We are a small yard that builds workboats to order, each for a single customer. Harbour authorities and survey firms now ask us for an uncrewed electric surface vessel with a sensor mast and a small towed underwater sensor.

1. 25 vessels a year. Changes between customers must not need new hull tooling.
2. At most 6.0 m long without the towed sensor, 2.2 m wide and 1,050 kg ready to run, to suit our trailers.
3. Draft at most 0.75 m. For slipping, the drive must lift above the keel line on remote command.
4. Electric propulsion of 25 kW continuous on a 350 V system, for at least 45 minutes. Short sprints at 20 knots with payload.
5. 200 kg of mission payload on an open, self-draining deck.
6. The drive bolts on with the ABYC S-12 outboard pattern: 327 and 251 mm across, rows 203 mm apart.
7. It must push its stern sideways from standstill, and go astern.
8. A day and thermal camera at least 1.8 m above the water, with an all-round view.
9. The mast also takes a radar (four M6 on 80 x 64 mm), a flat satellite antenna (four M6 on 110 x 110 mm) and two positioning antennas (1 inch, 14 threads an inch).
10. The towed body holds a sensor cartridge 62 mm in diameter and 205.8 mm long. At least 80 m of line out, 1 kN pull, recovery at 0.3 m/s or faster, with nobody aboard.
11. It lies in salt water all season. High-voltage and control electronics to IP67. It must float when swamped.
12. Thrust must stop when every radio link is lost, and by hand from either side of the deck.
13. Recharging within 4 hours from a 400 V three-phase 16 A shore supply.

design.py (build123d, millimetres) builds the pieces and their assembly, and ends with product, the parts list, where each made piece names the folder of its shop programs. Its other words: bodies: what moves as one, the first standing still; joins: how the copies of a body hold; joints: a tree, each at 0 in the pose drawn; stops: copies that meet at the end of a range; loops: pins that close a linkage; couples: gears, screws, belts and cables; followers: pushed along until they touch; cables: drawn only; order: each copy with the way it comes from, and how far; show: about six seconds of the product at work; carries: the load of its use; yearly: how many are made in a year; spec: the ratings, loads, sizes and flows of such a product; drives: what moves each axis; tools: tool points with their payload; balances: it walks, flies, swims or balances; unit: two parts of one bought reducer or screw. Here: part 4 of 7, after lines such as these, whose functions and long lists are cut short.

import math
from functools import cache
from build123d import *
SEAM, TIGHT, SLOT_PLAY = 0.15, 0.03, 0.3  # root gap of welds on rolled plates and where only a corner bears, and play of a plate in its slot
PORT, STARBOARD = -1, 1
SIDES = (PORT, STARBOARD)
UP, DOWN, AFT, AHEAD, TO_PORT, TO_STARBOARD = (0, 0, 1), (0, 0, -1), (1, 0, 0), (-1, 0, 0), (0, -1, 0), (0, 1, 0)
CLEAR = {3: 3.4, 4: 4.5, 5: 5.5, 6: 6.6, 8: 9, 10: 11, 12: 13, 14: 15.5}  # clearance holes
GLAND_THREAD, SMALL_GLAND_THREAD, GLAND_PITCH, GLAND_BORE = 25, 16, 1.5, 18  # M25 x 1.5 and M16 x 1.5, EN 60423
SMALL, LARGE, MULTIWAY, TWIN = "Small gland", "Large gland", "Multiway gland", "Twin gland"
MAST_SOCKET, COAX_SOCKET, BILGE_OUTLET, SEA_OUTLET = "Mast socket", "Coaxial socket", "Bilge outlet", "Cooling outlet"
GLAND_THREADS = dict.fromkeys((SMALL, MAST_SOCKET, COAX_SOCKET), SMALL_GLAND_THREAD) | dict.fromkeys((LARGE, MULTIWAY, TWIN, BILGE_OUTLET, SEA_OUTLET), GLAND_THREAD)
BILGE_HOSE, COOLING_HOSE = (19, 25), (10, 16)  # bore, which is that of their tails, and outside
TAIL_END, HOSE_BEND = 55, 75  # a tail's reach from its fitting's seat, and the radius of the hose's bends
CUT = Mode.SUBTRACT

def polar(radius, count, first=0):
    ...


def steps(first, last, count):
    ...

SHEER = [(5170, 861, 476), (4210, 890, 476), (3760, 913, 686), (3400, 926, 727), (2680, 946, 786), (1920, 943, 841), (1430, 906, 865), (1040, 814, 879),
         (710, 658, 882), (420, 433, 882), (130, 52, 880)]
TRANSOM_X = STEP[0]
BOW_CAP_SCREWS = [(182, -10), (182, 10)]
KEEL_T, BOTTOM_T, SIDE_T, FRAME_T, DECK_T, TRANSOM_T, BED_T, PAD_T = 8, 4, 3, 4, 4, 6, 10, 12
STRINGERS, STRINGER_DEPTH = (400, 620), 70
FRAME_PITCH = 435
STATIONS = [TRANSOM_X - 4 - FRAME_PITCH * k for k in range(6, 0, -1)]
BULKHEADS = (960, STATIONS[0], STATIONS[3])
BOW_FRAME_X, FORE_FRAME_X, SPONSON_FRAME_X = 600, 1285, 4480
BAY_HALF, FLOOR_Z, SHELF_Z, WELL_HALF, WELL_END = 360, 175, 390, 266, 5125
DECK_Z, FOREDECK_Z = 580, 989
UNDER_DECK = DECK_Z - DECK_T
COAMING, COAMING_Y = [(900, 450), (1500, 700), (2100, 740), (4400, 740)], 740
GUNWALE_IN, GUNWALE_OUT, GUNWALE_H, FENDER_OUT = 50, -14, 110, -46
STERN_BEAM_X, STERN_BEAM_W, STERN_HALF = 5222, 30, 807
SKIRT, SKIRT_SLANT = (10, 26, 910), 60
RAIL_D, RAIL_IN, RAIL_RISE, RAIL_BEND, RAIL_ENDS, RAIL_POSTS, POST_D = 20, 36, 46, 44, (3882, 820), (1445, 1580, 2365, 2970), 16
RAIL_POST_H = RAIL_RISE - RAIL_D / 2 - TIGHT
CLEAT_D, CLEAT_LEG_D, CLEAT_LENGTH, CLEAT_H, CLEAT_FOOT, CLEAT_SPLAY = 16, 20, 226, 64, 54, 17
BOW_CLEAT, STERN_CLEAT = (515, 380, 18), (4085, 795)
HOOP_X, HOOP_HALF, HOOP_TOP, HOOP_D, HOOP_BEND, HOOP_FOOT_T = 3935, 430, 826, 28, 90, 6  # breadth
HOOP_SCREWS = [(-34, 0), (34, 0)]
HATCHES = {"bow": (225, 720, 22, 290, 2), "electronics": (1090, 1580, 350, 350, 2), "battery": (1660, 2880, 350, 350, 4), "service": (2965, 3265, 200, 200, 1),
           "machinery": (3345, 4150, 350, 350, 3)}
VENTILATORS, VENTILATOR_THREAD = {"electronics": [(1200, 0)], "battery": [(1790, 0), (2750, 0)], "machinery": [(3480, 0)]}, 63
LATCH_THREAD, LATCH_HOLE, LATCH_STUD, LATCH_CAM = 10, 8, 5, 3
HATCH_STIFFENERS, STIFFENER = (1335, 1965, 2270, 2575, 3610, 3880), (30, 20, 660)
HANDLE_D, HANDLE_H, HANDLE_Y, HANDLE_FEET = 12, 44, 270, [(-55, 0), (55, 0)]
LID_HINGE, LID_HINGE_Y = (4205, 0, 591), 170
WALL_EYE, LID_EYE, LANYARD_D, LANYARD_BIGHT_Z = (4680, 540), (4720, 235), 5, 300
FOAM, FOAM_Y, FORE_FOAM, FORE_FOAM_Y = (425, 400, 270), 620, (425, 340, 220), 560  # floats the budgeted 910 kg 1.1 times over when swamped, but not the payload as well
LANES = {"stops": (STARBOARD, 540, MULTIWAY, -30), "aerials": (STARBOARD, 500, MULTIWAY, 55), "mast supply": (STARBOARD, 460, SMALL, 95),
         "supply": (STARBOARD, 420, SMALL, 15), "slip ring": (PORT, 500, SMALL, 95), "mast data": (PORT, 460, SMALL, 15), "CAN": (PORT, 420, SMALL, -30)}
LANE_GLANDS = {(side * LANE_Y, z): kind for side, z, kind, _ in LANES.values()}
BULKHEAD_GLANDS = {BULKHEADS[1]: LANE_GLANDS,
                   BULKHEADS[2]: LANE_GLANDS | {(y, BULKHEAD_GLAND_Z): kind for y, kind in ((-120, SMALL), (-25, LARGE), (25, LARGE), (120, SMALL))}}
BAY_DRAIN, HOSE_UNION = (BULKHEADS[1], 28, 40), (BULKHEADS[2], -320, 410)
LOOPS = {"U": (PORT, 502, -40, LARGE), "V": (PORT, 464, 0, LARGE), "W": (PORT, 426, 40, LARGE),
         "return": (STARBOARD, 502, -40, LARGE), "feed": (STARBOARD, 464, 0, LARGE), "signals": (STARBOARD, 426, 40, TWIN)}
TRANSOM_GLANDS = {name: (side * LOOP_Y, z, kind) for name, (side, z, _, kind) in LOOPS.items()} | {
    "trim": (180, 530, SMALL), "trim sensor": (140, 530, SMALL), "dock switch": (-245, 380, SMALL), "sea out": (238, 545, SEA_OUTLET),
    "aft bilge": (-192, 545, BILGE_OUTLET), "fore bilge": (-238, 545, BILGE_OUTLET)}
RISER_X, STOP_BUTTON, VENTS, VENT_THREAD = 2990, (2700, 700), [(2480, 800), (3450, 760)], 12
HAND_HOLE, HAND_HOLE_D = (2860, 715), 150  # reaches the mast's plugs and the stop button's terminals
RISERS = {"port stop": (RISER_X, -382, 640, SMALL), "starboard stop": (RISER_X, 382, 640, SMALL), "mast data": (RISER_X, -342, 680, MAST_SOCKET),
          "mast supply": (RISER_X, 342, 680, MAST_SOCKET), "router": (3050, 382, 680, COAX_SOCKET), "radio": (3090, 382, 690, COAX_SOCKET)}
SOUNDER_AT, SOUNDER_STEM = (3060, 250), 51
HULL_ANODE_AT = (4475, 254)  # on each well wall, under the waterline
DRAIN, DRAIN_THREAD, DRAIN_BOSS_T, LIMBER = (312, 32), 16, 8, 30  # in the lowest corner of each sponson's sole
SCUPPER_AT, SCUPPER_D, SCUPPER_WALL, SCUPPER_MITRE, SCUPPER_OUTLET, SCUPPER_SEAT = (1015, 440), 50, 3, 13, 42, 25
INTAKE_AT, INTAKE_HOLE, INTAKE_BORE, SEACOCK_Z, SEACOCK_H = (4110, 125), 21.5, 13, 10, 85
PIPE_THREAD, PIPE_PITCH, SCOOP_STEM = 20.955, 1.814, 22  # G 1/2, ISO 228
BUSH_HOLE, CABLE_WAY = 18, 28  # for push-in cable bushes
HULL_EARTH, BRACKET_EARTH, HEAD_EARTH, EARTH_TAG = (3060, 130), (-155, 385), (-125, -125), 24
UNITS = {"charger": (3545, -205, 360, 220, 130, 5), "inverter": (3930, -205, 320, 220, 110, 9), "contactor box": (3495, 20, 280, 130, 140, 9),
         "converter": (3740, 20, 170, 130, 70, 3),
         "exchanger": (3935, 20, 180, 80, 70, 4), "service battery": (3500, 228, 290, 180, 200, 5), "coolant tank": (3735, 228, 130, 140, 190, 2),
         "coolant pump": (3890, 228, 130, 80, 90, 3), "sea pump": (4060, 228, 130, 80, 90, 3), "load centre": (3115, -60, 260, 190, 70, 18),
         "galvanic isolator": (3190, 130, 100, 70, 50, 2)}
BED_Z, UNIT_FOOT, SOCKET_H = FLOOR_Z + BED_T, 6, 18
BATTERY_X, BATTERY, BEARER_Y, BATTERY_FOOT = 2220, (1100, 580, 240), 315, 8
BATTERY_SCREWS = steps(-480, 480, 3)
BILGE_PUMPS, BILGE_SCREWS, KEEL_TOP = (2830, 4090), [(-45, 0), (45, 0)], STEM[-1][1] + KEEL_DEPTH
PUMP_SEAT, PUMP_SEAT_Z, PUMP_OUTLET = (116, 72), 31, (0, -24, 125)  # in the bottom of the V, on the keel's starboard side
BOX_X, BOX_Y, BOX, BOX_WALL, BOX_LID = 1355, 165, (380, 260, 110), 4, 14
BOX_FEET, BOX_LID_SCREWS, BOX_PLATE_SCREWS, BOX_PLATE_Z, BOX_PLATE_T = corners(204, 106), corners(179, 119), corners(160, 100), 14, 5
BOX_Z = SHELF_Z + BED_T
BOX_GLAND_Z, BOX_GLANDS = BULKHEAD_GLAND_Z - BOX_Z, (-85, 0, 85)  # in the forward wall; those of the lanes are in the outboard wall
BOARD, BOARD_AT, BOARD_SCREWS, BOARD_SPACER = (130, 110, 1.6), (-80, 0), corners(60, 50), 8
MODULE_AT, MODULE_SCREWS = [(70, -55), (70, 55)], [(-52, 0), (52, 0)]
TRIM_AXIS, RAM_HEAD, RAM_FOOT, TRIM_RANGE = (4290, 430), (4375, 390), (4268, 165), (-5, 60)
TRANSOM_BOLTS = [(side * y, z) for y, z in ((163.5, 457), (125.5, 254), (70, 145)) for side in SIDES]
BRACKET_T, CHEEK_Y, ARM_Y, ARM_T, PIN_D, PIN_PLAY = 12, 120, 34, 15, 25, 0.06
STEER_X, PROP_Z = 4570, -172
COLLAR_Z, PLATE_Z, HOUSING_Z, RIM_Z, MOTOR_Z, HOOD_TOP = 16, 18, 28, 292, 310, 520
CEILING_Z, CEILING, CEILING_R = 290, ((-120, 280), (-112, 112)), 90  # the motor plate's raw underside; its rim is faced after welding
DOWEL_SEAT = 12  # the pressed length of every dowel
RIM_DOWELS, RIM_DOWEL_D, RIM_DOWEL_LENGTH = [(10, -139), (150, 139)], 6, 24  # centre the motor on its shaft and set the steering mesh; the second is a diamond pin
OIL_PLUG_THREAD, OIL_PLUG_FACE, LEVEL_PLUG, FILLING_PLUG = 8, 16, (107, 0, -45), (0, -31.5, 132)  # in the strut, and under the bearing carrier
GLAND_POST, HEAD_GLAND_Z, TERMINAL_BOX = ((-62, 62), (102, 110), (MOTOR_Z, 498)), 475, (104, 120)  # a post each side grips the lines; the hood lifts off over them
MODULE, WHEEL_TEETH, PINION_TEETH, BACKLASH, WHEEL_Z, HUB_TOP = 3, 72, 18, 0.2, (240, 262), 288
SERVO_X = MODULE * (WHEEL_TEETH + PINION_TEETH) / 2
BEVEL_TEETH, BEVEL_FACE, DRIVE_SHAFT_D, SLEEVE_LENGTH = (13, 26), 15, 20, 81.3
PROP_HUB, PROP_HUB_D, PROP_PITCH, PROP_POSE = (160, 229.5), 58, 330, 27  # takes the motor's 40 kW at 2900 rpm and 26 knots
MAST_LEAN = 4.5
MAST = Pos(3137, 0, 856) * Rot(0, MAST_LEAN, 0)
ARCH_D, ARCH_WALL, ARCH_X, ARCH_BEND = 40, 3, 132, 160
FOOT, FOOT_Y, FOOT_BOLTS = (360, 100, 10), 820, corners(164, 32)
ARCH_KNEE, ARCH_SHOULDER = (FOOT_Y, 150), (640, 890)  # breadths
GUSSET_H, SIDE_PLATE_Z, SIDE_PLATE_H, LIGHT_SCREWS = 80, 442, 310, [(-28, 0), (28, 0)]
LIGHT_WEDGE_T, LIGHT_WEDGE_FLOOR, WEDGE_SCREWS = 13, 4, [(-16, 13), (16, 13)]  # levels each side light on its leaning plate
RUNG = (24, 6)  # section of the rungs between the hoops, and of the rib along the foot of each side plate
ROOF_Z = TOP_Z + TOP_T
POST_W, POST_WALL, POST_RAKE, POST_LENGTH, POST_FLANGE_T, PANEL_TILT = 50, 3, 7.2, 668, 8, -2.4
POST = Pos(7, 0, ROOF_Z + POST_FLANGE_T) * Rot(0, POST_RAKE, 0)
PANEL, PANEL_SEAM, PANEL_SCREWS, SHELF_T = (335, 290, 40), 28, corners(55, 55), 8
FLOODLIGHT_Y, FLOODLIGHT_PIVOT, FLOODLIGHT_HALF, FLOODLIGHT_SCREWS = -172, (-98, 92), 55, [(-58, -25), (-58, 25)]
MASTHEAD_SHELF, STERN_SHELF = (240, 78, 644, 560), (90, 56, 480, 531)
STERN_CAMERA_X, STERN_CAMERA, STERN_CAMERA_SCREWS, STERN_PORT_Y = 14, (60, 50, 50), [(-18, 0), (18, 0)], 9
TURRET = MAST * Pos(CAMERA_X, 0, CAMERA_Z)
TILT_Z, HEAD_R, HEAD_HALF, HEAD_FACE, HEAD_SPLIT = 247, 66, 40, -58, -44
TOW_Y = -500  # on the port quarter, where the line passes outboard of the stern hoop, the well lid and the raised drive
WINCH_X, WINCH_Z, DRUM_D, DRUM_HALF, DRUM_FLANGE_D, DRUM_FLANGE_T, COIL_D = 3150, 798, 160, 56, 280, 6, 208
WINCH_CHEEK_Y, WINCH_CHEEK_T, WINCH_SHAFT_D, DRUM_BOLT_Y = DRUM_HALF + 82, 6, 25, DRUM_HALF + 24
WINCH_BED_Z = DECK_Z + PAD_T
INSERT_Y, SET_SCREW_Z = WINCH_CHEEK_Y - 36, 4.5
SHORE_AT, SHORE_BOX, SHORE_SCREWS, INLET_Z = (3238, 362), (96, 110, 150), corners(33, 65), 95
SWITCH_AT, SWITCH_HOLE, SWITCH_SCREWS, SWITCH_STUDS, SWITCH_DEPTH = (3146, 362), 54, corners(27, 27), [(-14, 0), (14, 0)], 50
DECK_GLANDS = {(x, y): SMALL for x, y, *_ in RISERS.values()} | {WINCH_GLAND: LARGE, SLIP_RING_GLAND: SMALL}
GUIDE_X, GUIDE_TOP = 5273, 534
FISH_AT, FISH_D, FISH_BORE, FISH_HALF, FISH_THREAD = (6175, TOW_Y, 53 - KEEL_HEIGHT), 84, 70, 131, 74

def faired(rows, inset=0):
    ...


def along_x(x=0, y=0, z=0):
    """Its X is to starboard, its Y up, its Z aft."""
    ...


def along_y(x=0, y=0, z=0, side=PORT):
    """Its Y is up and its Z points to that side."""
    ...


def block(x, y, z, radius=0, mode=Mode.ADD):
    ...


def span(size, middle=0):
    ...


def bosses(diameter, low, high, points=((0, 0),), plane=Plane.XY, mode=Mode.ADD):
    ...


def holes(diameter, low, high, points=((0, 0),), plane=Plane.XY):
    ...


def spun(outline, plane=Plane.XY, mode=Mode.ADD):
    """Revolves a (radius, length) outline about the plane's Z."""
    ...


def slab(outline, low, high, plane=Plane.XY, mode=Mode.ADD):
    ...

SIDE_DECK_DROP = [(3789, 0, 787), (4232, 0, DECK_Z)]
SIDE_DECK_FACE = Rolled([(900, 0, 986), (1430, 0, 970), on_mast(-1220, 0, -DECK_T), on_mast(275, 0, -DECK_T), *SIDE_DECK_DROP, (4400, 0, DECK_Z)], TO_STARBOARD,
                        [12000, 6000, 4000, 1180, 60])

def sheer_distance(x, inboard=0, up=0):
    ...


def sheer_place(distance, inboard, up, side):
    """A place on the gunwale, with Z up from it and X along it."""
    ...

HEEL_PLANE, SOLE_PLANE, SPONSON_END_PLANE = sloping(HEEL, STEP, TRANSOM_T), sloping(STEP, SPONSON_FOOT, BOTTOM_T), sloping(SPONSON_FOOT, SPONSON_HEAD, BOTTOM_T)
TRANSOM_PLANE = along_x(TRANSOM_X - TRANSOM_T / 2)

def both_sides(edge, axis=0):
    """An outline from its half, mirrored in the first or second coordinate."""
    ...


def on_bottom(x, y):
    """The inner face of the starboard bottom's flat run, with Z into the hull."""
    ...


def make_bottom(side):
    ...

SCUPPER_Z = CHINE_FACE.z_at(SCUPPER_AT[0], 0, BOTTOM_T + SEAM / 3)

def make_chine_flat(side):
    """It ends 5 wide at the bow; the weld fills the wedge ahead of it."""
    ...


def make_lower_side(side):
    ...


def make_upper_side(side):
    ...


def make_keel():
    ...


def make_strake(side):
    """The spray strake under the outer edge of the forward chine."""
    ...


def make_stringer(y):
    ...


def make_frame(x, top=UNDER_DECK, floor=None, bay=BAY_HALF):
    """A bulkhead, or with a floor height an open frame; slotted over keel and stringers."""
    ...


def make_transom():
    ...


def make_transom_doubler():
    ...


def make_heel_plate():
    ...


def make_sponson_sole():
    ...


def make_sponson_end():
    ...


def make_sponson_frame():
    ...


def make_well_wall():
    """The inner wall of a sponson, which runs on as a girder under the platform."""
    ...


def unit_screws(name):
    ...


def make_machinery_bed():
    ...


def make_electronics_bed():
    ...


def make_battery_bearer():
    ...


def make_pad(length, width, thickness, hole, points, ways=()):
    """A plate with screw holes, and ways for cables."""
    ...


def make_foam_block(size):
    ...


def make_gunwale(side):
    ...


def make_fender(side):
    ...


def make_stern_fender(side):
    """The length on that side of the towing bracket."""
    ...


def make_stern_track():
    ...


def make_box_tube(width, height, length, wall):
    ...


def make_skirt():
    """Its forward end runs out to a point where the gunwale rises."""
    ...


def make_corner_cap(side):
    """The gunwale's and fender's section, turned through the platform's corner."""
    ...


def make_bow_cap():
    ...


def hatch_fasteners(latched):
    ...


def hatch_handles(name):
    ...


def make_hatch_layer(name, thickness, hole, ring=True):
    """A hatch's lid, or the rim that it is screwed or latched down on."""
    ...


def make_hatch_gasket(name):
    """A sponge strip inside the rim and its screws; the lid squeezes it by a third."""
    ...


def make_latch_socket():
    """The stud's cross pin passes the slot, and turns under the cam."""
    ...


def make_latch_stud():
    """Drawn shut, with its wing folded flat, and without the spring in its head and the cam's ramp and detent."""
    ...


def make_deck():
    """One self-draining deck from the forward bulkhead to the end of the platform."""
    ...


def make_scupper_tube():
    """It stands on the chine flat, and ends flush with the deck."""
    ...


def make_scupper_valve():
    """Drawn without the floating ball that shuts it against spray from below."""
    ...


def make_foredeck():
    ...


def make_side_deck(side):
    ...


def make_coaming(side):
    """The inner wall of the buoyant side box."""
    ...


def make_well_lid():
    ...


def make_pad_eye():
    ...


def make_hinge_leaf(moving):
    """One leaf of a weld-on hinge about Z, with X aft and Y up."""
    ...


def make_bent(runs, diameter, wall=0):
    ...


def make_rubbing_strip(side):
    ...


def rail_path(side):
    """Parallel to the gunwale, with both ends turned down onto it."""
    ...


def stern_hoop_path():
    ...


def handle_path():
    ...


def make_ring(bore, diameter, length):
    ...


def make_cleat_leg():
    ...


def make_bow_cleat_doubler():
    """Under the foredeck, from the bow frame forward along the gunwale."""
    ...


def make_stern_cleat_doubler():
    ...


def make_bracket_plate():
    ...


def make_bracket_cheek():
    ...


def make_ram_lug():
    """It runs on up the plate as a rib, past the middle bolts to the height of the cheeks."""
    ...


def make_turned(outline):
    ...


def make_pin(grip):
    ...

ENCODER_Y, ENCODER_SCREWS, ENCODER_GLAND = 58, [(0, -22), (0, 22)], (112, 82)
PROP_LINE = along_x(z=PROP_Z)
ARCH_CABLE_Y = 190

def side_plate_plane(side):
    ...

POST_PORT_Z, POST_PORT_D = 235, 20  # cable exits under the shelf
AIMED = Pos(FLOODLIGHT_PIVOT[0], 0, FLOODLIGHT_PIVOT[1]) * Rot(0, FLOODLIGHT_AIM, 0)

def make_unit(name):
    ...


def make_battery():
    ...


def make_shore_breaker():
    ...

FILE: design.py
def make_main_switch():
    with BuildPart() as switch:
        block(span(68), span(68), (0, UNIT_FOOT), 6)
        bosses(SWITCH_HOLE - 2, 20 - SWITCH_DEPTH, 18)
        block(span(48), span(14), (18, 38), 5)  # knob
        bosses(10, -SWITCH_DEPTH, 0, SWITCH_STUDS)
        holes(CLEAR[5], 0, UNIT_FOOT, SWITCH_SCREWS)
    return switch.part


def make_bilge_pump():
    with BuildPart() as pump:
        block(span(110), span(50), (0, UNIT_FOOT), 10)
        spun([(0, 0), (34, 0), (34, 40), (28, 46), (28, 100), (22, 106), (0, 106)])
        bosses(BILGE_HOSE[0], 20, PUMP_OUTLET[2], [PUMP_OUTLET[:2]])
        holes(CLEAR[6], 0, UNIT_FOOT, BILGE_SCREWS)
    return pump.part


def make_box_base(side):
    length, width, height = BOX
    ports = [Plane((-length / 2, y, BOX_GLAND_Z), z_dir=AHEAD) for y in BOX_GLANDS]
    ports += [along_y(x, side * width / 2, BOX_GLAND_Z, side) for hand, _, _, x in LANES.values() if hand == side]
    with BuildPart() as box:
        block(span(length + 48), span(width - 30), (0, UNIT_FOOT), 8)
        block(span(length), span(width), (0, height), 10)
        block(span(length - 2 * BOX_WALL), span(width - 2 * BOX_WALL), (BOX_WALL, height), 6, CUT)
        for port in ports:
            bosses(24, -2, 18, plane=port)
            holes(GLAND_BORE, -20, 20, plane=port)
        bosses(16, 0, height, BOX_LID_SCREWS)
        bosses(12, 0, BOX_PLATE_Z, BOX_PLATE_SCREWS)
        holes(4, height - 14, height, BOX_LID_SCREWS)
        holes(4, BOX_WALL, BOX_PLATE_Z, BOX_PLATE_SCREWS)
        holes(CLEAR[6], 0, UNIT_FOOT, BOX_FEET)
    return box.part


def make_box_lid():
    with BuildPart() as lid:
        block(span(BOX[0]), span(BOX[1]), (0, BOX_LID), 10)
        block(span(BOX[0] - 40), span(BOX[1] - 2 * BOX_WALL), (0, BOX_LID - BOX_WALL), 6, CUT)
        holes(CLEAR[4], 0, BOX_LID, BOX_LID_SCREWS)
    return lid.part


def make_mounting_plate():
    with BuildPart() as plate:
        block(span(336), span(216), (0, BOX_PLATE_T), 8)
        holes(CLEAR[4], 0, BOX_PLATE_T, BOX_PLATE_SCREWS)
        holes(3, 0, BOX_PLATE_T, [(BOARD_AT[0] + x, y) for x, y in BOARD_SCREWS] + [(a + x, b) for a, b in MODULE_AT for x, _ in MODULE_SCREWS])
    return plate.part


def make_stop_board():
    with BuildPart() as board:
        block(span(BOARD[0]), span(BOARD[1]), (0, BOARD[2]))
        holes(3.2, 0, BOARD[2], BOARD_SCREWS)
    return board.part


def make_spacer():
    with BuildPart() as spacer:
        with BuildSketch():
            RegularPolygon(2.75, 6, major_radius=False)
        extrude(amount=BOARD_SPACER)
        bosses(3, -BOX_PLATE_T, 0)
        holes(3, 2, BOARD_SPACER)
    return spacer.part


MODULE_H, COMPUTER_H = 28, 36


def make_computer():
    with BuildPart() as computer:
        block(span(BOARD[0] + 2), span(150), (0, 2), 4)
        block(span(108), span(150), (0, COMPUTER_H), 4)
        for y in steps(-68, 68, 12):
            block((-48, 24), span(3, y), (COMPUTER_H, COMPUTER_H + 14))
        holes(CLEAR[3], 0, 2, BOARD_SCREWS)
    return computer.part


def make_module():
    with BuildPart() as module:
        block(span(116), span(60), (0, 2), 4)
        block(span(92), span(70), (0, MODULE_H), 5)
        holes(CLEAR[3], 0, 2, MODULE_SCREWS)
    return module.part


def make_gland(kind):
    radius = GLAND_THREADS[kind] / 2
    with BuildPart() as gland:
        with BuildSketch():
            RegularPolygon(radius + 2.5, 6, major_radius=False)
        extrude(amount=5)
        spun([(0, -9), (radius, -9), (radius, 8), (radius + 2.5, 8), (radius + 2.5, 18), (radius - 1.5, 24), (0, 24)])
        holes(10 if kind == SMALL else GLAND_BORE, -9, 24)
    return gland.part


SOCKET_END = 30


def make_bulkhead_socket(diameter):
    """A coupler with a socket at each end."""
    return make_screw_in(SMALL_GLAND_THREAD, SOCKET_END, [(12, 0), (12, 4), (diameter / 2, 4), (diameter / 2, SOCKET_END)])


def make_hose_fitting(tail, union=False):
    """A skin fitting, or with a second tail a bulkhead union."""
    radius, bore, thread = tail / 2, tail * 0.4, GLAND_THREAD / 2
    head = [(radius, 5), (radius, TAIL_END), (bore, TAIL_END)] if union else [(bore, 5)]
    return make_turned([(bore, -TAIL_END), (radius, -TAIL_END), (radius, -22), (thread, -22), (thread, 0), (20, 0), (20, 3), (17, 5), *head])


def make_bay_drain():
    """Lets the electronics bay drain aft to the pump, and nothing forward."""
    thread = GLAND_THREAD / 2
    return make_turned([(9, -10), (thread, -10), (thread, 0), (16, 0), (16, 6), (12, 24), (9, 24)])


def make_ventilator():
    """A mushroom ventilator; a float shuts it under water."""
    radius = VENTILATOR_THREAD / 2
    with BuildPart() as vent:
        spun([(radius - 4, -20), (radius, -20), (radius, 0), (48, 0), (48, 4), (radius, 6), (radius, 62), (52, 60), (56, 34), (59, 34), (55, 63), (30, 68), (0, 69),
              (0, 65), (radius - 4, 64)])
        for plane in (along_x(z=49), along_y(z=49)):
            holes(24, -radius - 2, radius + 2, plane=plane)
    return vent.part


def make_back_nut(thread):
    with BuildPart() as nut:
        slab(polar(thread / 2 + 9, 8), 0, 10)
        holes(thread, 0, 10)
    return nut.part


def make_inspection_port():
    """Its ring and its screw lid, drawn as one."""
    radius = HAND_HOLE_D / 2
    with BuildPart() as port:
        spun([(0, -2), (radius - 8, -2), (radius - 8, -16), (radius - 0.5, -16), (radius - 0.5, 0), (radius + 20, 0), (radius + 18, 6), (radius, 6), (radius, 4),
              (radius - 2, 4), (radius - 2, 6), (0, 6)])
        for side in SIDES:
            block(span(24, side * 20), span(70), (1, 6), 8, CUT)  # finger grips
    return port.part


def make_hull_anode():
    with BuildPart() as anode:
        block(span(200), span(76), (0, 32), 20)
        fillet(anode.edges().group_by(Axis.Z)[-1], 10)
        block(span(280), span(25), (0, 4), 4)  # cast-in strap
    return anode.part


def make_grommet():
    seat = POST_PORT_D / 2
    return make_turned([(6.5, 2), (12, 2), (12, 0), (seat, 0), (seat, -POST_WALL), (12, -POST_WALL), (12, -POST_WALL - 2), (6.5, -POST_WALL - 2)])


def make_cable_bush(hole, bore, length):
    """A push-in rubber bush, or without a bore a plug."""
    return make_turned([(bore / 2, 1.5), (hole / 2 + 2, 1.5), (hole / 2 + 2, 0), (hole / 2 + 0.3, 0), (hole / 2 + 0.3, 1 - length), (hole / 2 - 0.5, -length),
                        (bore / 2, -length)])


def make_earth_tag():
    with BuildPart() as tag:
        bosses(12, 0, 1)
        block((0, 14), span(5), (0, 1))
        bosses(6, 10, EARTH_TAG, plane=along_x(z=3.2))
        holes(6.4, 0, 1)
    return tag.part


def make_water_scoop():
    """Its slots face forward under the planing bottom, which stays wet when the transom runs dry."""
    with BuildPart() as scoop:
        add(faired([(-BOTTOM_T - 16, -20, 16, 14, 2.4), (-BOTTOM_T, -52, 24, 22, 2.4)]))
        bosses(PIPE_THREAD, -BOTTOM_T, SCOOP_STEM)
        holes(INTAKE_BORE, -BOTTOM_T - 13, SCOOP_STEM)
        for y in steps(-4.5, 4.5, 2):
            block((-60, 0), span(3, y), (-BOTTOM_T - 13, -BOTTOM_T - 3), mode=CUT)
    return scoop.part


def make_scoop_nut():
    with BuildPart() as nut:
        slab(polar(17, 6), 0, 9)
        bosses(42, 0, 3)
        holes(PIPE_THREAD, 0, 9)
    return nut.part


def make_seacock():
    """Drawn open, with its lever along the hose tail."""
    with BuildPart() as cock:
        spun([(0, 0), (14, 0), (14, 16), (18, 19), (18, 41), (13, 48), (0, 48)])
        bosses(COOLING_HOSE[0], 48, SEACOCK_H)
        slab(polar(17, 6), 0, 12)
        bosses(12, -28, 0, plane=along_x(z=30))
        block((-33, -27), span(16), (22, SEACOCK_H), 2)
        holes(PIPE_THREAD, 0, 15)
        holes(INTAKE_BORE, 0, 44)
        holes(COOLING_HOSE[0] - 2.5, 0, SEACOCK_H)
    return cock.part


def make_screw_in(thread, length, body):
    """A fitting with a threaded tail below its seat."""
    return make_turned([(0, -length), (thread / 2, -length), (thread / 2, 0), *body, (0, body[-1][1])])


def make_oil_plug():
    with BuildPart() as plug:
        spun([(0, -8), (OIL_PLUG_THREAD / 2, -8), (OIL_PLUG_THREAD / 2, 0), (7, 0), (7, 2), (5.5, 3), (0, 3)])
        slab(polar(2.3, 6), -1, 3, mode=CUT)
    return plug.part


# ================================================================ Standard parts
HEADS = {"cap": {3: (5.5, 3), 4: (7, 4), 5: (8.5, 5), 6: (10, 6), 8: (13, 8), 10: (16, 10)}, "button": {5: (9.5, 2.75), 6: (10.5, 3.3)},
         "pan": {2.9: (5.5, 2.4), 3.5: (6.6, 2.9)}}
HEXAGONS = {6: (10, 4, 5.2, 7), 8: (13, 5.3, 6.8, 9.2), 10: (16, 6.4, 8.4, 11.4), 12: (18, 7.5, 10.8, 14.4),
            14: (21, 8.8, 12.8, 17)}  # across flats, bolt head, nut, nut with insert


@cache
def make_screw(kind, size, length):
    with BuildPart() as screw:
        bosses(size, -length, 0)
        chamfer(screw.edges().sort_by(Axis.Z)[0], size * 0.4 if kind == "pan" else min(0.12 * size, 0.6))
        if kind == "hexagon":
            with BuildSketch():
                RegularPolygon(HEXAGONS[size][0] / 2, 6, major_radius=False)
            extrude(amount=HEXAGONS[size][1])
        else:
            across, top = (2.24 * size, 0) if kind == "countersunk" else HEADS[kind][size]
            crown = {"cap": [(across / 2, 0.9 * top), (0.45 * across, top)], "countersunk": [(size / 2, -0.62 * size)]}.get(kind,
                    [(across / 2, 0.2 * top), (0.4 * across, 0.65 * top), (0.22 * across, top)])
            spun([(0, 0), (across / 2, 0), *crown, (0, crown[-1][1])])
            with BuildSketch(Plane.XY.offset(top)):
                RegularPolygon(size * (0.4 if kind == "cap" else 0.3), 6, major_radius=False)
            extrude(amount=-0.55 * (top or size / 2), mode=CUT)
    return screw.part


def make_locknut(size):
    flats, _, height, overall = HEXAGONS[size]
    with BuildPart() as nut:
        with BuildSketch():
            RegularPolygon(flats / 2, 6, major_radius=False)
        extrude(amount=height)
        bosses(0.9 * flats, height, overall)
        holes(size, 0, overall)
    return nut.part


def make_bearing_ring(bore, outside, width, inner):
    """The outer ring stands with the rolling elements and their cage."""
    race = bore + 0.3 * (outside - bore)
    seat, edge, back = (bore / 2, bore / 2 + 0.6, race / 2) if inner else (outside / 2, outside / 2 - 0.6, race / 2 + 0.05)
    return make_turned([(back, 0), (edge, 0), (seat, 0.6), (seat, width - 0.6), (edge, width), (back, width)])


def make_lip_seal(shaft, outside, width):
    """Its lip and open side are toward +Z, and face what it keeps out."""
    return make_turned([(shaft / 2 + 1, 0), (outside / 2, 0), (outside / 2, width), (outside / 2 - 1.5, width), (outside / 2 - 1.5, 1.5), (shaft / 2 + 3, 1.5),
                        (shaft / 2 + 2, width - 1), (shaft / 2, width - 1), (shaft / 2, width - 2)])


def make_o_ring(bore, cord):
    with BuildPart() as ring:
        Torus((bore + cord) / 2, cord / 2)
    return ring.part


# ================================================================ Where the pieces sit
FLIP = Rot(180, 0, 0)
DRIVE = Pos(STEER_X, 0, 0)
SHAFT = DRIVE * PROP_LINE.location
SPINDLE = SHAFT * Rot(0, 0, 90 - PROP_POSE)
PINION = DRIVE * Rot(0, 0, 2 * (PROP_POSE + 180 / BEVEL_TEETH[1]))
SERVO = DRIVE * Pos(SERVO_X, 0, MOTOR_Z)
MESH = Rot(0, 0, 180 / PINION_TEETH)
STERN = along_x(TRANSOM_X).location
RAM = Pos(RAM_FOOT[0], 0, RAM_FOOT[1]) * Rot(0, math.degrees(math.atan2(RAM_HEAD[0] - RAM_FOOT[0], RAM_HEAD[1] - RAM_FOOT[1])), 0)
HEAD = TURRET * Pos(0, 0, TILT_Z)
CHEEKS = [HEAD * along_y(side=side).location for side in SIDES]
DRUM = along_y(WINCH_X, TOW_Y, WINCH_Z, STARBOARD).location
DRUM_ENDS = [along_y(WINCH_X, TOW_Y, WINCH_Z, side).location for side in SIDES]
DRUM_BOLTS = [along_x(WINCH_X, TOW_Y + side * DRUM_BOLT_Y, WINCH_Z).location for side in SIDES]
TOWING = Pos(0, TOW_Y)
GUIDE = Pos(GUIDE_X, TOW_Y)
STERN_EDGE = along_y(STERN_BEAM_X + STERN_BEAM_W / 2 + GUNWALE_OUT, 0, SHEER[0][2], STARBOARD).location
FISH = along_x(*FISH_AT).location
FISH_ENDS = [FISH * turn * Pos(0, 0, FISH_HALF) for turn in (FLIP, Pos())]
BOXES = [Pos(BOX_X, side * BOX_Y, BOX_Z) for side in SIDES]
TRAYS = [box * Pos(0, 0, BOX_PLATE_Z + BOX_PLATE_T) for box in BOXES]
MAST_FEET = [MAST * Pos(0, side * FOOT_Y) for side in SIDES]
SIDE_PLATES = [MAST * side_plate_plane(side).location for side in SIDES]
SIDE_PLATE_RIBS = [plate * along_y(y=-(SIDE_PLATE_H + RUNG[1]) / 2).location for plate in SIDE_PLATES]
LIGHT_SEATS = [Pos(0, side * LIGHT_WEDGE_T) * along_y(*(plate * Pos(0, 0, 1.5)).position, side).location for side, plate in zip(SIDES, SIDE_PLATES)]
FLOODLIGHT = MAST * Pos(0, FLOODLIGHT_Y, ROOF_Z)
HOOP_FEET = [Pos(HOOP_X, side * HOOP_HALF, DECK_Z) for side in SIDES]
LID_Z = BED_T
HANDLES = [Pos(*point, DECK_Z + LID_Z + DECK_T) for name in HATCHES for point in hatch_handles(name)]
DROP = (Vector(SIDE_DECK_DROP[1]) - Vector(SIDE_DECK_DROP[0])).normalized()
CLEATS = [Pos(BOW_CLEAT[0], side * BOW_CLEAT[1], FOREDECK_Z) * Rot(0, 0, side * BOW_CLEAT[2]) for side in SIDES]
CLEATS += [Plane((STERN_CLEAT[0], side * STERN_CLEAT[1], SIDE_DECK_FACE.z_at(STERN_CLEAT[0], 0, DECK_T)), DROP, DROP.cross(Vector(TO_STARBOARD))).location
           for side in SIDES]
SOUNDER, INTAKE = on_bottom(*SOUNDER_AT).location, on_bottom(*INTAKE_AT).location
PUMPS = [Pos(x, (KEEL_T + PUMP_SEAT[1]) / 2, PUMP_SEAT_Z + BED_T) for x in BILGE_PUMPS]
UNION, DRAIN_VALVE = (along_x(x + FRAME_T / 2, y, z).location for x, y, z in (HOSE_UNION, BAY_DRAIN))
COWLS = [Pos(*point, DECK_Z + LID_Z + DECK_T) for points in VENTILATORS.values() for point in points]
SHORE, SWITCH = Pos(*SHORE_AT, WINCH_BED_Z), Pos(*SWITCH_AT, WINCH_BED_Z)
SCUPPERS = [Pos(SCUPPER_AT[0], side * SCUPPER_AT[1]) for side in SIDES]
PAD_EYES = [along_y(WALL_EYE[0], WELL_HALF, WALL_EYE[1]).location, Pos(*LID_EYE, DECK_Z) * FLIP]
DOWEL_LINE = Vector(RIM_DOWELS[1]) - Vector(RIM_DOWELS[0])
DOWELS = [DRIVE * Plane((*point, RIM_Z - DOWEL_SEAT), DOWEL_LINE, UP).location for point in RIM_DOWELS]


def pattern(places, points, height=0, turn=Pos()):
    """A place at each point of a hole pattern, on one place or on several."""
    return [place * Pos(*point, height) * turn for place in (places if isinstance(places, list) else [places]) for point in points]


def athwart(point, breadth, side=PORT):
    """A place on a transverse axis, facing outboard on that side."""
    return along_y(point[0], side * breadth, point[1], side).location


def on_coamings(points):
    return [along_y(x, side * COAMING_Y, z, -side).location for side in SIDES for x, z in points]


MAST_WAYS = pattern(MAST_FEET, both_sides([(ARCH_X, 0)]), -DECK_T - PAD_T, FLIP)
ENCODER = DRIVE * Pos(0, ENCODER_Y, CEILING_Z) * FLIP * Rot(0, 0, 90)
LAMP = FLOODLIGHT * AIMED
POST_LEAN = MAST_LEAN + POST_RAKE
POST_FACE = POST_W / 2 / math.cos(math.radians(POST_LEAN)) + TIGHT
MASTHEAD, STERN_VIEW = (MAST * POST * Pos(0, 0, z) * Rot(0, -POST_LEAN, 0) * Pos(x, 0) for z, x in (
    (MASTHEAD_SHELF[2], -POST_FACE - MASTHEAD_SHELF[0] / 2),
    (STERN_SHELF[2], POST_FACE + SHELF_T * math.tan(math.radians(POST_LEAN)) + STERN_SHELF[0] / 2)))
KEEPERS = [athwart(TRIM_AXIS, CHEEK_Y + BRACKET_T + 0.3, STARBOARD), *(athwart(point, ARM_Y + ARM_T + 0.3, STARBOARD) for point in (RAM_FOOT, RAM_HEAD)),
           DRIVE * Pos(SERVO_X, 0, WHEEL_Z[0]) * FLIP, SHAFT * Pos(0, 0, 16) * FLIP]
INSERTS = [end * Pos(0, 0, INSERT_Y) * Rot(0, 0, 90) for end in DRUM_ENDS]
GROMMETS = [MAST * POST * place for place in (*(athwart((0, POST_PORT_Z - 30), POST_W / 2, side) for side in SIDES),
                                              *(along_x(-POST_W / 2, 0, z).location * FLIP for z in (POST_PORT_Z, MASTHEAD_SHELF[3])),
                                              along_x(POST_W / 2, STERN_PORT_Y, STERN_SHELF[3]).location)]
FORE_PORTS, AFT_PORTS = ([MAST * Rot(0, 0, turn) * along_x(ARCH_D / 2 - ARCH_X, side * ARCH_CABLE_Y, ARCH_SHOULDER[1]).location for side in SIDES]
                         for turn in (0, 180))
EARTHS = [Pos(*HULL_EARTH, BED_Z) * Rot(0, 0, -90), STERN * Pos(*BRACKET_EARTH, BRACKET_T) * Rot(0, 0, -90), DRIVE * Pos(*HEAD_EARTH, MOTOR_Z) * Rot(0, 0, 180)]
# Where each gland is, its kind and its place
GLANDS = [*(((x, PORT if y < 0 else STARBOARD), kind, along_x(x, y, z).location * turn * Pos(0, 0, FRAME_T / 2))
            for (x, row), turn in zip(BULKHEAD_GLANDS.items(), (FLIP, Pos())) for (y, z), kind in row.items()),
          *((("gland post", side), kind, DRIVE * athwart((x, HEAD_GLAND_Z), GLAND_POST[1][1], side)) for side, _, x, kind in LOOPS.values()),
          *(("transom", kind, STERN * Pos(y, z)) for y, z, kind in TRANSOM_GLANDS.values()),
          ("drive head", SMALL, DRIVE * Pos(*ENCODER_GLAND, MOTOR_Z)),
          *(("deck", kind, Pos(*point, WINCH_BED_Z)) for point, kind in DECK_GLANDS.items()),
          *((side, kind, place) for x, y, z, kind in RISERS.values() for side, place in zip(SIDES, on_coamings([(x, z)])) if y * side > 0)]
COUNTS = {}


def glands_in(where):
    return [f"{name}-{k}" for name in GLAND_THREADS for k, site in enumerate((site for site, kind, _ in GLANDS if kind == name), 1) if site == where]


def copies(name, piece, places):
    COUNTS[name] = len(places)
    return [place * piece for place in places]


def each(*names):
    """The names of all copies of these pieces."""
    return [copy for name in names for copy in ([name] if name[-1].isdigit() and "-" in name[-3:] or name[0] == "@" else [f"{name}-{k + 1}"
            for k in range(COUNTS.get(name, 1))])]


if __name__ == "__main__":
    assembly = Compound(children=[
        Pos() * make_keel(),  # Keel-1
        Pos() * make_bottom(PORT),  # Port bottom-1
        Pos() * make_bottom(STARBOARD),  # Starboard bottom-1
        Pos() * make_chine_flat(PORT),  # Port chine flat-1
        Pos() * make_chine_flat(STARBOARD),  # Starboard chine flat-1
        Pos() * make_lower_side(PORT),  # Port lower side-1
        Pos() * make_lower_side(STARBOARD),  # Starboard lower side-1
        Pos() * make_upper_side(PORT),  # Port upper side-1
        Pos() * make_upper_side(STARBOARD),  # Starboard upper side-1
        Pos() * make_strake(PORT),  # Port strake-1
        Pos() * make_strake(STARBOARD),  # Starboard strake-1
        TRANSOM_PLANE.location * make_transom(),  # Transom-1
        HEEL_PLANE.location * make_heel_plate(),  # Heel plate-1
        *copies("Sponson sole", make_sponson_sole(), [SOLE_PLANE.location * Rot(0, turn, 0) for turn in (180, 0)]),  # Sponson sole
        *copies("Sponson end", make_sponson_end(), [SPONSON_END_PLANE.location * Rot(0, turn, 0) for turn in (180, 0)]),  # Sponson end
        *copies("Well wall", make_well_wall(), [Pos(0, side * (WELL_HALF + FRAME_T / 2)) for side in SIDES]),  # Well wall
        *copies("Drain boss", make_ring(DRAIN_THREAD, 36, DRAIN_BOSS_T), pattern(SOLE_PLANE.location, both_sides([DRAIN])[::-1], -BOTTOM_T / 2 - DRAIN_BOSS_T)),  # Drain boss

        along_x(BOW_FRAME_X).location * make_frame(BOW_FRAME_X, FOREDECK_Z - DECK_T, 720, 250),  # Bow frame-1
        along_x(BULKHEADS[0]).location * make_frame(BULKHEADS[0], FOREDECK_Z - DECK_T),  # Collision bulkhead-1
        along_x(FORE_FRAME_X).location * make_frame(FORE_FRAME_X, floor=SHELF_Z),  # Fore frame-1
        along_x(BULKHEADS[1]).location * make_frame(BULKHEADS[1]),  # Fore bulkhead-1
        along_x(BULKHEADS[2]).location * make_frame(BULKHEADS[2]),  # Aft bulkhead-1
        along_x(STATIONS[1]).location * make_frame(STATIONS[1], floor=FLOOR_Z),  # Frame A-1
        along_x(STATIONS[2]).location * make_frame(STATIONS[2], floor=FLOOR_Z),  # Frame B-1
        along_x(STATIONS[4]).location * make_frame(STATIONS[4], floor=FLOOR_Z),  # Frame C-1
        along_x(STATIONS[5]).location * make_frame(STATIONS[5], floor=FLOOR_Z),  # Frame D-1
        *copies("Sponson frame", make_sponson_frame(), [along_x(SPONSON_FRAME_X).location * Rot(0, turn, 0) for turn in (180, 0)]),  # Sponson frame
        *copies("Inner stringer", make_stringer(STRINGERS[0]), [Pos(0, side * STRINGERS[0]) for side in SIDES]),  # Inner stringer
        *copies("Outer stringer", make_stringer(STRINGERS[1]), [Pos(0, side * STRINGERS[1]) for side in SIDES]),  # Outer stringer
        STERN * Pos(0, 0, -TRANSOM_T) * make_transom_doubler(),  # Transom doubler-1
        Pos(0, 0, FLOOR_Z) * make_machinery_bed(),  # Machinery bed-1
        Pos(0, 0, SHELF_Z) * make_electronics_bed(),  # Electronics bed-1
        *copies("Battery bearer", make_battery_bearer(), [Pos(0, side * BEARER_Y, FLOOR_Z) for side in SIDES]),  # Battery bearer

        *copies("Pump seat", make_pad(*PUMP_SEAT, BED_T, 6, BILGE_SCREWS), [pump * Pos(0, 0, -BED_T) for pump in PUMPS]),  # Pump seat
        *copies("Hull anode", make_hull_anode(), [athwart(HULL_ANODE_AT, -WELL_HALF, -side) for side in SIDES]),  # Hull anode

        Pos(0, 0, UNDER_DECK) * make_deck(),  # Deck-1
        *copies("Scupper tube", make_scupper_tube(), [scupper * Pos(0, 0, SCUPPER_Z) for scupper in SCUPPERS]),  # Scupper tube
        *copies("Scupper valve", make_scupper_valve(), [scupper * Pos(0, 0, DECK_Z) for scupper in SCUPPERS]),  # Scupper valve
        Pos(0, 0, FOREDECK_Z - DECK_T) * make_foredeck(),  # Foredeck-1
        Pos() * make_gunwale(PORT),  # Port gunwale-1
        Pos() * make_gunwale(STARBOARD),  # Starboard gunwale-1
        Pos() * make_coaming(PORT),  # Port coaming-1
        Pos() * make_coaming(STARBOARD),  # Starboard coaming-1
        Pos() * make_side_deck(PORT),  # Port side deck-1
        Pos() * make_side_deck(STARBOARD),  # Starboard side deck-1
        *copies("Mast doubler", make_pad(*FOOT[:2], PAD_T, 10, FOOT_BOLTS, both_sides([(ARCH_X, 0)])), [foot * Pos(0, 0, -DECK_T - PAD_T) for foot in MAST_FEET]),  # Mast doubler
        *copies("Mast foot grommet", make_cable_bush(CABLE_WAY, 18, DECK_T + PAD_T), MAST_WAYS),  # Mast foot grommet
        along_y(STERN_BEAM_X, 0, SHEER[0][2] + GUNWALE_H / 2).location * make_box_tube(STERN_BEAM_W, GUNWALE_H, 2 * STERN_HALF, 3),  # Stern beam-1
        *copies("Platform skirt", make_skirt(), [sheer_place(SKIRT[2] / 2 - 5, GUNWALE_OUT + SKIRT[0] / 2, -SKIRT[1] / 2, side) for side in SIDES]),  # Platform skirt
        Pos(0, 0, FOREDECK_Z) * make_hatch_layer("bow", BED_T, 6),  # Bow hatch rim-1
        Pos(0, 0, FOREDECK_Z + LID_Z / 2) * make_hatch_gasket("bow"),  # Bow hatch gasket-1
        Pos(0, 0, FOREDECK_Z + LID_Z) * make_hatch_layer("bow", DECK_T, CLEAR[6], ring=False),  # Bow hatch-1
        Pos(0, 0, DECK_Z) * make_hatch_layer("electronics", BED_T, 6),  # Electronics hatch rim-1
        Pos(0, 0, DECK_Z + LID_Z / 2) * make_hatch_gasket("electronics"),  # Electronics hatch gasket-1
        Pos(0, 0, DECK_Z + LID_Z) * make_hatch_layer("electronics", DECK_T, CLEAR[6], ring=False),  # Electronics hatch-1
        Pos(0, 0, DECK_Z) * make_hatch_layer("battery", BED_T, LATCH_THREAD),  # Battery hatch rim-1
        Pos(0, 0, DECK_Z + LID_Z / 2) * make_hatch_gasket("battery"),  # Battery hatch gasket-1
        Pos(0, 0, DECK_Z + LID_Z) * make_hatch_layer("battery", DECK_T, LATCH_HOLE, ring=False),  # Battery hatch-1
        Pos(0, 0, DECK_Z) * make_hatch_layer("service", BED_T, 6),  # Service hatch rim-1
        Pos(0, 0, DECK_Z + LID_Z / 2) * make_hatch_gasket("service"),  # Service hatch gasket-1
        Pos(0, 0, DECK_Z + LID_Z) * make_hatch_layer("service", DECK_T, CLEAR[6], ring=False),  # Service hatch-1
        Pos(0, 0, DECK_Z) * make_hatch_layer("machinery", BED_T, LATCH_THREAD),  # Machinery hatch rim-1
        Pos(0, 0, DECK_Z + LID_Z / 2) * make_hatch_gasket("machinery"),  # Machinery hatch gasket-1
        Pos(0, 0, DECK_Z + LID_Z) * make_hatch_layer("machinery", DECK_T, LATCH_HOLE, ring=False),  # Machinery hatch-1
        *copies("Hatch stiffener", make_box_tube(*STIFFENER, 2), [along_y(x, 0, DECK_Z + LID_Z - STIFFENER[1] / 2).location for x in HATCH_STIFFENERS]),  # Hatch stiffener
        *copies("Hatch handle", make_bent(handle_path(), HANDLE_D), HANDLES),  # Hatch handle
        *copies("Ventilator", make_ventilator(), COWLS),  # Ventilator
        *copies("Ventilator nut", make_back_nut(VENTILATOR_THREAD), [cowl * Pos(0, 0, -DECK_T) * FLIP for cowl in COWLS]),  # Ventilator nut
        *copies("Inspection port", make_inspection_port(), on_coamings([HAND_HOLE])),  # Inspection port
        *copies("Hatch screw", make_screw("button", 6, 12), hatch_fasteners(latched=False)),  # Hatch screw
        *copies("Latch socket", make_latch_socket(), [place * Pos(0, 0, -DECK_T) for place in hatch_fasteners(latched=True)]),  # Latch socket
        *copies("Latch stud", make_latch_stud(), [place * Rot(0, 0, 180) for place in hatch_fasteners(latched=True)]),  # Latch stud
        Pos(0, 0, DECK_Z) * make_well_lid(),  # Well lid-1
        *copies("Fixed hinge leaf", make_hinge_leaf(False), [along_y(LID_HINGE[0], side * LID_HINGE_Y, LID_HINGE[2]).location for side in SIDES]),  # Fixed hinge leaf
        *copies("Moving hinge leaf", make_hinge_leaf(True), [along_y(LID_HINGE[0], side * LID_HINGE_Y, LID_HINGE[2]).location for side in SIDES]),  # Moving hinge leaf

        *copies("Pad eye", make_pad_eye(), PAD_EYES),  # Pad eye
        Pos() * make_bent(rail_path(PORT), RAIL_D),  # Port rail-1
        Pos() * make_bent(rail_path(STARBOARD), RAIL_D),  # Starboard rail-1
        *copies("Rail post", make_ring(0, POST_D, RAIL_POST_H), [sheer_place(sheer_distance(x, RAIL_IN, GUNWALE_H), RAIL_IN, GUNWALE_H, side) for side in SIDES for x in RAIL_POSTS]),  # Rail post
        *copies("Cleat leg", make_cleat_leg(), [cleat * Rot(0, 0, turn) * Pos(CLEAT_FOOT, 0) * Rot(0, -CLEAT_SPLAY, 0) for cleat in CLEATS for turn in (0, 180)]),  # Cleat leg
        *copies("Cleat horn", make_ring(0, CLEAT_D, CLEAT_LENGTH), [cleat * along_x(-CLEAT_LENGTH / 2, 0, CLEAT_H).location for cleat in CLEATS]),  # Cleat horn
        *copies("Bow cleat doubler", make_bow_cleat_doubler(), [Pos(0, 0, FOREDECK_Z - DECK_T - BED_T / 2) * turn for turn in (FLIP, Pos())]),  # Bow cleat doubler
        *copies("Stern cleat doubler", make_stern_cleat_doubler(), [cleat * Pos(0, 0, -DECK_T - BED_T) for cleat in CLEATS[2:]]),  # Stern cleat doubler
        *copies("Hoop seat", make_pad(94, 50, BED_T, 6, HOOP_SCREWS), HOOP_FEET),  # Hoop seat
        *copies("Hoop flange", make_pad(90, 46, HOOP_FOOT_T, CLEAR[6], [*HOOP_SCREWS, (0, 0)]), [foot * Pos(0, 0, BED_T) for foot in HOOP_FEET]),  # Hoop flange
        Pos(HOOP_X, 0, 0) * make_bent(stern_hoop_path(), HOOP_D, 2),  # Stern hoop-1
        *copies("Hoop screw", make_screw("cap", 6, 14), pattern(HOOP_FEET, HOOP_SCREWS, BED_T + HOOP_FOOT_T)),  # Hoop screw
        Pos() * make_fender(PORT),  # Port fender-1
        Pos() * make_fender(STARBOARD),  # Starboard fender-1
        STERN_EDGE * make_stern_track(),  # Stern track-1
        STERN_EDGE * make_stern_fender(STARBOARD),  # Stern fender-1
        STERN_EDGE * make_stern_fender(PORT),  # Quarter fender-1
        Pos() * make_rubbing_strip(PORT),  # Port rubbing strip-1
        Pos() * make_rubbing_strip(STARBOARD),  # Starboard rubbing strip-1
        Pos() * make_bow_cap(),  # Bow cap-1
        *copies("Bow cap screw", make_screw("pan", 3.5, 19), pattern(Pos(), BOW_CAP_SCREWS, FOREDECK_Z)),  # Bow cap screw
        sheer_place(-0.05, GUNWALE_IN, 0, PORT) * Rot(0, 0, 180) * make_corner_cap(PORT),  # Port corner cap-1
        sheer_place(-0.05, GUNWALE_IN, 0, STARBOARD) * Rot(0, 0, 180) * make_corner_cap(STARBOARD),  # Corner cap-1

        *copies("Buoyancy block", make_foam_block(FOAM), [Pos(x + FRAME_PITCH / 2, side * FOAM_Y, UNDER_DECK - FOAM[2] / 2) for x in STATIONS[1:] for side in SIDES]),  # Buoyancy block
        *copies("Fore buoyancy block", make_foam_block(FORE_FOAM), [Pos(STATIONS[0] + FRAME_PITCH / 2, side * FORE_FOAM_Y, UNDER_DECK - FORE_FOAM[2] / 2) for side in SIDES]),  # Fore buoyancy block
        Pos(BATTERY_X, 0, FLOOR_Z + PAD_T) * make_battery(),  # Traction battery-1
        *copies("Battery screw", make_screw("cap", 8, 20), pattern(Pos(BATTERY_X, 0, FLOOR_Z + PAD_T), [(x, side * BEARER_Y) for x in BATTERY_SCREWS for side in SIDES], BATTERY_FOOT)),  # Battery screw
        Pos(*UNITS["charger"][:2], BED_Z) * make_unit("charger"),  # Charger-1
        Pos(*UNITS["inverter"][:2], BED_Z) * make_unit("inverter"),  # Inverter-1
        Pos(*UNITS["contactor box"][:2], BED_Z) * make_unit("contactor box"),  # Contactor box-1
        Pos(*UNITS["converter"][:2], BED_Z) * make_unit("converter"),  # Converter-1
        Pos(*UNITS["exchanger"][:2], BED_Z) * make_unit("exchanger"),  # Exchanger-1
        Pos(*UNITS["service battery"][:2], BED_Z) * make_unit("service battery"),  # Service battery-1
        Pos(*UNITS["coolant tank"][:2], BED_Z) * make_unit("coolant tank"),  # Coolant tank-1
        Pos(*UNITS["coolant pump"][:2], BED_Z) * make_unit("coolant pump"),  # Coolant pump-1
        Pos(*UNITS["sea pump"][:2], BED_Z) * make_unit("sea pump"),  # Sea pump-1
        Pos(*UNITS["load centre"][:2], BED_Z) * make_unit("load centre"),  # Load centre-1
        Pos(*UNITS["galvanic isolator"][:2], BED_Z) * make_unit("galvanic isolator"),  # Galvanic isolator-1
        *copies("Unit screw", make_screw("cap", 6, 14), [Pos(x, y, BED_Z + UNIT_FOOT) for name in UNITS for x, y in unit_screws(name)]),  # Unit screw
        *copies("Bilge pump", make_bilge_pump(), PUMPS),  # Bilge pump
        *copies("Pump screw", make_screw("cap", 6, 16), pattern(PUMPS, BILGE_SCREWS, UNIT_FOOT)),  # Pump screw
        SOUNDER * Pos(0, 0, -BOTTOM_T) * FLIP * make_screw_in(SOUNDER_STEM, 60, [(37.5, 0), (37.5, 1.5), (28, 5)]),  # Echo sounder-1
        SOUNDER * make_back_nut(SOUNDER_STEM),  # Sounder nut-1
        BOXES[0] * make_box_base(PORT),  # Electronics box-1
        BOXES[1] * make_box_base(STARBOARD),  # Radio box-1
        *copies("Box lid", make_box_lid(), [box * Pos(0, 0, BOX[2]) for box in BOXES]),  # Box lid
        *copies("Box screw", make_screw("cap", 6, 16), pattern(BOXES, BOX_FEET, UNIT_FOOT)),  # Box screw
        *copies("Box lid screw", make_screw("cap", 4, 25), pattern(BOXES, BOX_LID_SCREWS, BOX[2] + BOX_LID)),  # Box lid screw
        *copies("Mounting plate", make_mounting_plate(), [box * Pos(0, 0, BOX_PLATE_Z) for box in BOXES]),  # Mounting plate
        *copies("Mounting screw", make_screw("cap", 4, 12), pattern(TRAYS, BOX_PLATE_SCREWS)),  # Mounting screw
        TRAYS[0] * Pos(*BOARD_AT) * make_computer(),  # Mission computer-1
        TRAYS[0] * Pos(*MODULE_AT[0]) * make_module(),  # Network switch-1
        TRAYS[0] * Pos(*MODULE_AT[1]) * make_module(),  # Autopilot-1
        TRAYS[1] * Pos(*MODULE_AT[0]) * make_module(),  # Router-1
        TRAYS[1] * Pos(*MODULE_AT[1]) * make_module(),  # Radio-1
        TRAYS[1] * Pos(*BOARD_AT, BOARD_SPACER) * make_stop_board(),  # Stop board-1
        *copies("Board spacer", make_spacer(), pattern(TRAYS[1] * Pos(*BOARD_AT), BOARD_SCREWS)),  # Board spacer
        *copies("Module screw", make_screw("cap", 3, 6), pattern([TRAYS[0] * Pos(*BOARD_AT, 2), TRAYS[1] * Pos(*BOARD_AT, BOARD_SPACER + BOARD[2])], BOARD_SCREWS) + pattern(pattern(TRAYS, MODULE_AT), MODULE_SCREWS, 2)),  # Module screw
        *copies("Small gland", make_gland(SMALL), [place for _, kind, place in GLANDS if kind == SMALL]),  # Small gland
        *copies("Large gland", make_gland(LARGE), [place for _, kind, place in GLANDS if kind == LARGE]),  # Large gland
        *copies("Multiway gland", make_gland(MULTIWAY), [place for _, kind, place in GLANDS if kind == MULTIWAY]),  # Multiway gland
        *copies("Twin gland", make_gland(TWIN), [place for _, kind, place in GLANDS if kind == TWIN]),  # Twin gland
        *copies("Frame grommet", make_cable_bush(BUSH_HOLE, 11.5, 6), pattern([along_x(x).location for x in STATIONS[1:3]], LANE_GLANDS, FRAME_T / 2)),  # Frame grommet
        *copies("Mast socket", make_bulkhead_socket(20), [place for _, kind, place in GLANDS if kind == MAST_SOCKET]),  # Mast socket
        *copies("Coaxial socket", make_bulkhead_socket(16), [place for _, kind, place in GLANDS if kind == COAX_SOCKET]),  # Coaxial socket
        *copies("Bilge outlet", make_hose_fitting(BILGE_HOSE[0]), [place for _, kind, place in GLANDS if kind == BILGE_OUTLET]),  # Bilge outlet
        *copies("Cooling outlet", make_hose_fitting(COOLING_HOSE[0]), [place for _, kind, place in GLANDS if kind == SEA_OUTLET]),  # Cooling outlet
        UNION * make_hose_fitting(BILGE_HOSE[0], union=True),  # Hose union-1
        DRAIN_VALVE * make_bay_drain(),  # Bay drain-1
        *copies("Stop button", make_screw_in(GLAND_THREAD, 40, [(18, 0), (18, 12), (10, 14), (10, 22), (20, 22), (20, 30), (14, 35)]), on_coamings([STOP_BUTTON])),  # Stop button
        SHORE * make_shore_breaker(),  # Shore breaker-1
        *copies("Breaker screw", make_screw("cap", 6, 16), pattern(SHORE, SHORE_SCREWS, UNIT_FOOT)),  # Breaker screw
        SHORE * athwart((0, INLET_Z), SHORE_BOX[1] / 2, STARBOARD) * make_screw_in(GLAND_THREAD, 11, [(34, 0), (34, 55), (38, 55), (38, 68), (34, 72)]),  # Charging inlet-1
        SWITCH * make_main_switch(),  # Main switch-1
        *copies("Switch screw", make_screw("button", 5, 16), pattern(SWITCH, SWITCH_SCREWS, UNIT_FOOT)),  # Switch screw
        *copies("Vent", make_screw_in(VENT_THREAD, 10, [(9, 0), (9, 6), (6, 9)]), on_coamings(VENTS)),  # Vent
        *copies("Drain plug", make_screw_in(DRAIN_THREAD, 12, [(13, 0), (13, 3), (8, 5)]), pattern(SOLE_PLANE.location, both_sides([DRAIN])[::-1], BOTTOM_T / 2)),  # Drain plug
        INTAKE * make_water_scoop(),  # Water scoop-1
        INTAKE * make_scoop_nut(),  # Scoop nut-1
        INTAKE * Pos(0, 0, SEACOCK_Z) * make_seacock(),  # Seacock-1
        *copies("Earth tag", make_earth_tag(), EARTHS),  # Earth tag
        *copies("Earth screw", make_screw("cap", 6, 10), [earth * Pos(0, 0, 1) for earth in EARTHS]),  # Earth screw

        STERN * make_bracket_plate(),  # Bracket plate-1
        *copies("Bracket cheek", make_bracket_cheek(), [Pos(0, side * (CHEEK_Y + BRACKET_T / 2)) for side in SIDES]),  # Bracket cheek
        *copies("Ram lug", make_ram_lug(), [Pos(0, side * (ARM_Y + ARM_T / 2)) for side in SIDES]),  # Ram lug
        *copies("Transom bolt", make_screw("hexagon", 12, 50), pattern(STERN, TRANSOM_BOLTS, -TRANSOM_T - PAD_T, FLIP)),  # Transom bolt
        *copies("Transom washer", make_ring(13, 24, 2.5), pattern(STERN, TRANSOM_BOLTS, BRACKET_T)),  # Transom washer
        *copies("Transom nut", make_locknut(12), pattern(STERN, TRANSOM_BOLTS, BRACKET_T + 2.5)),  # Transom nut
        athwart(TRIM_AXIS, CHEEK_Y + BRACKET_T) * FLIP * make_pin(2 * (CHEEK_Y + BRACKET_T)),  # Pivot pin-1
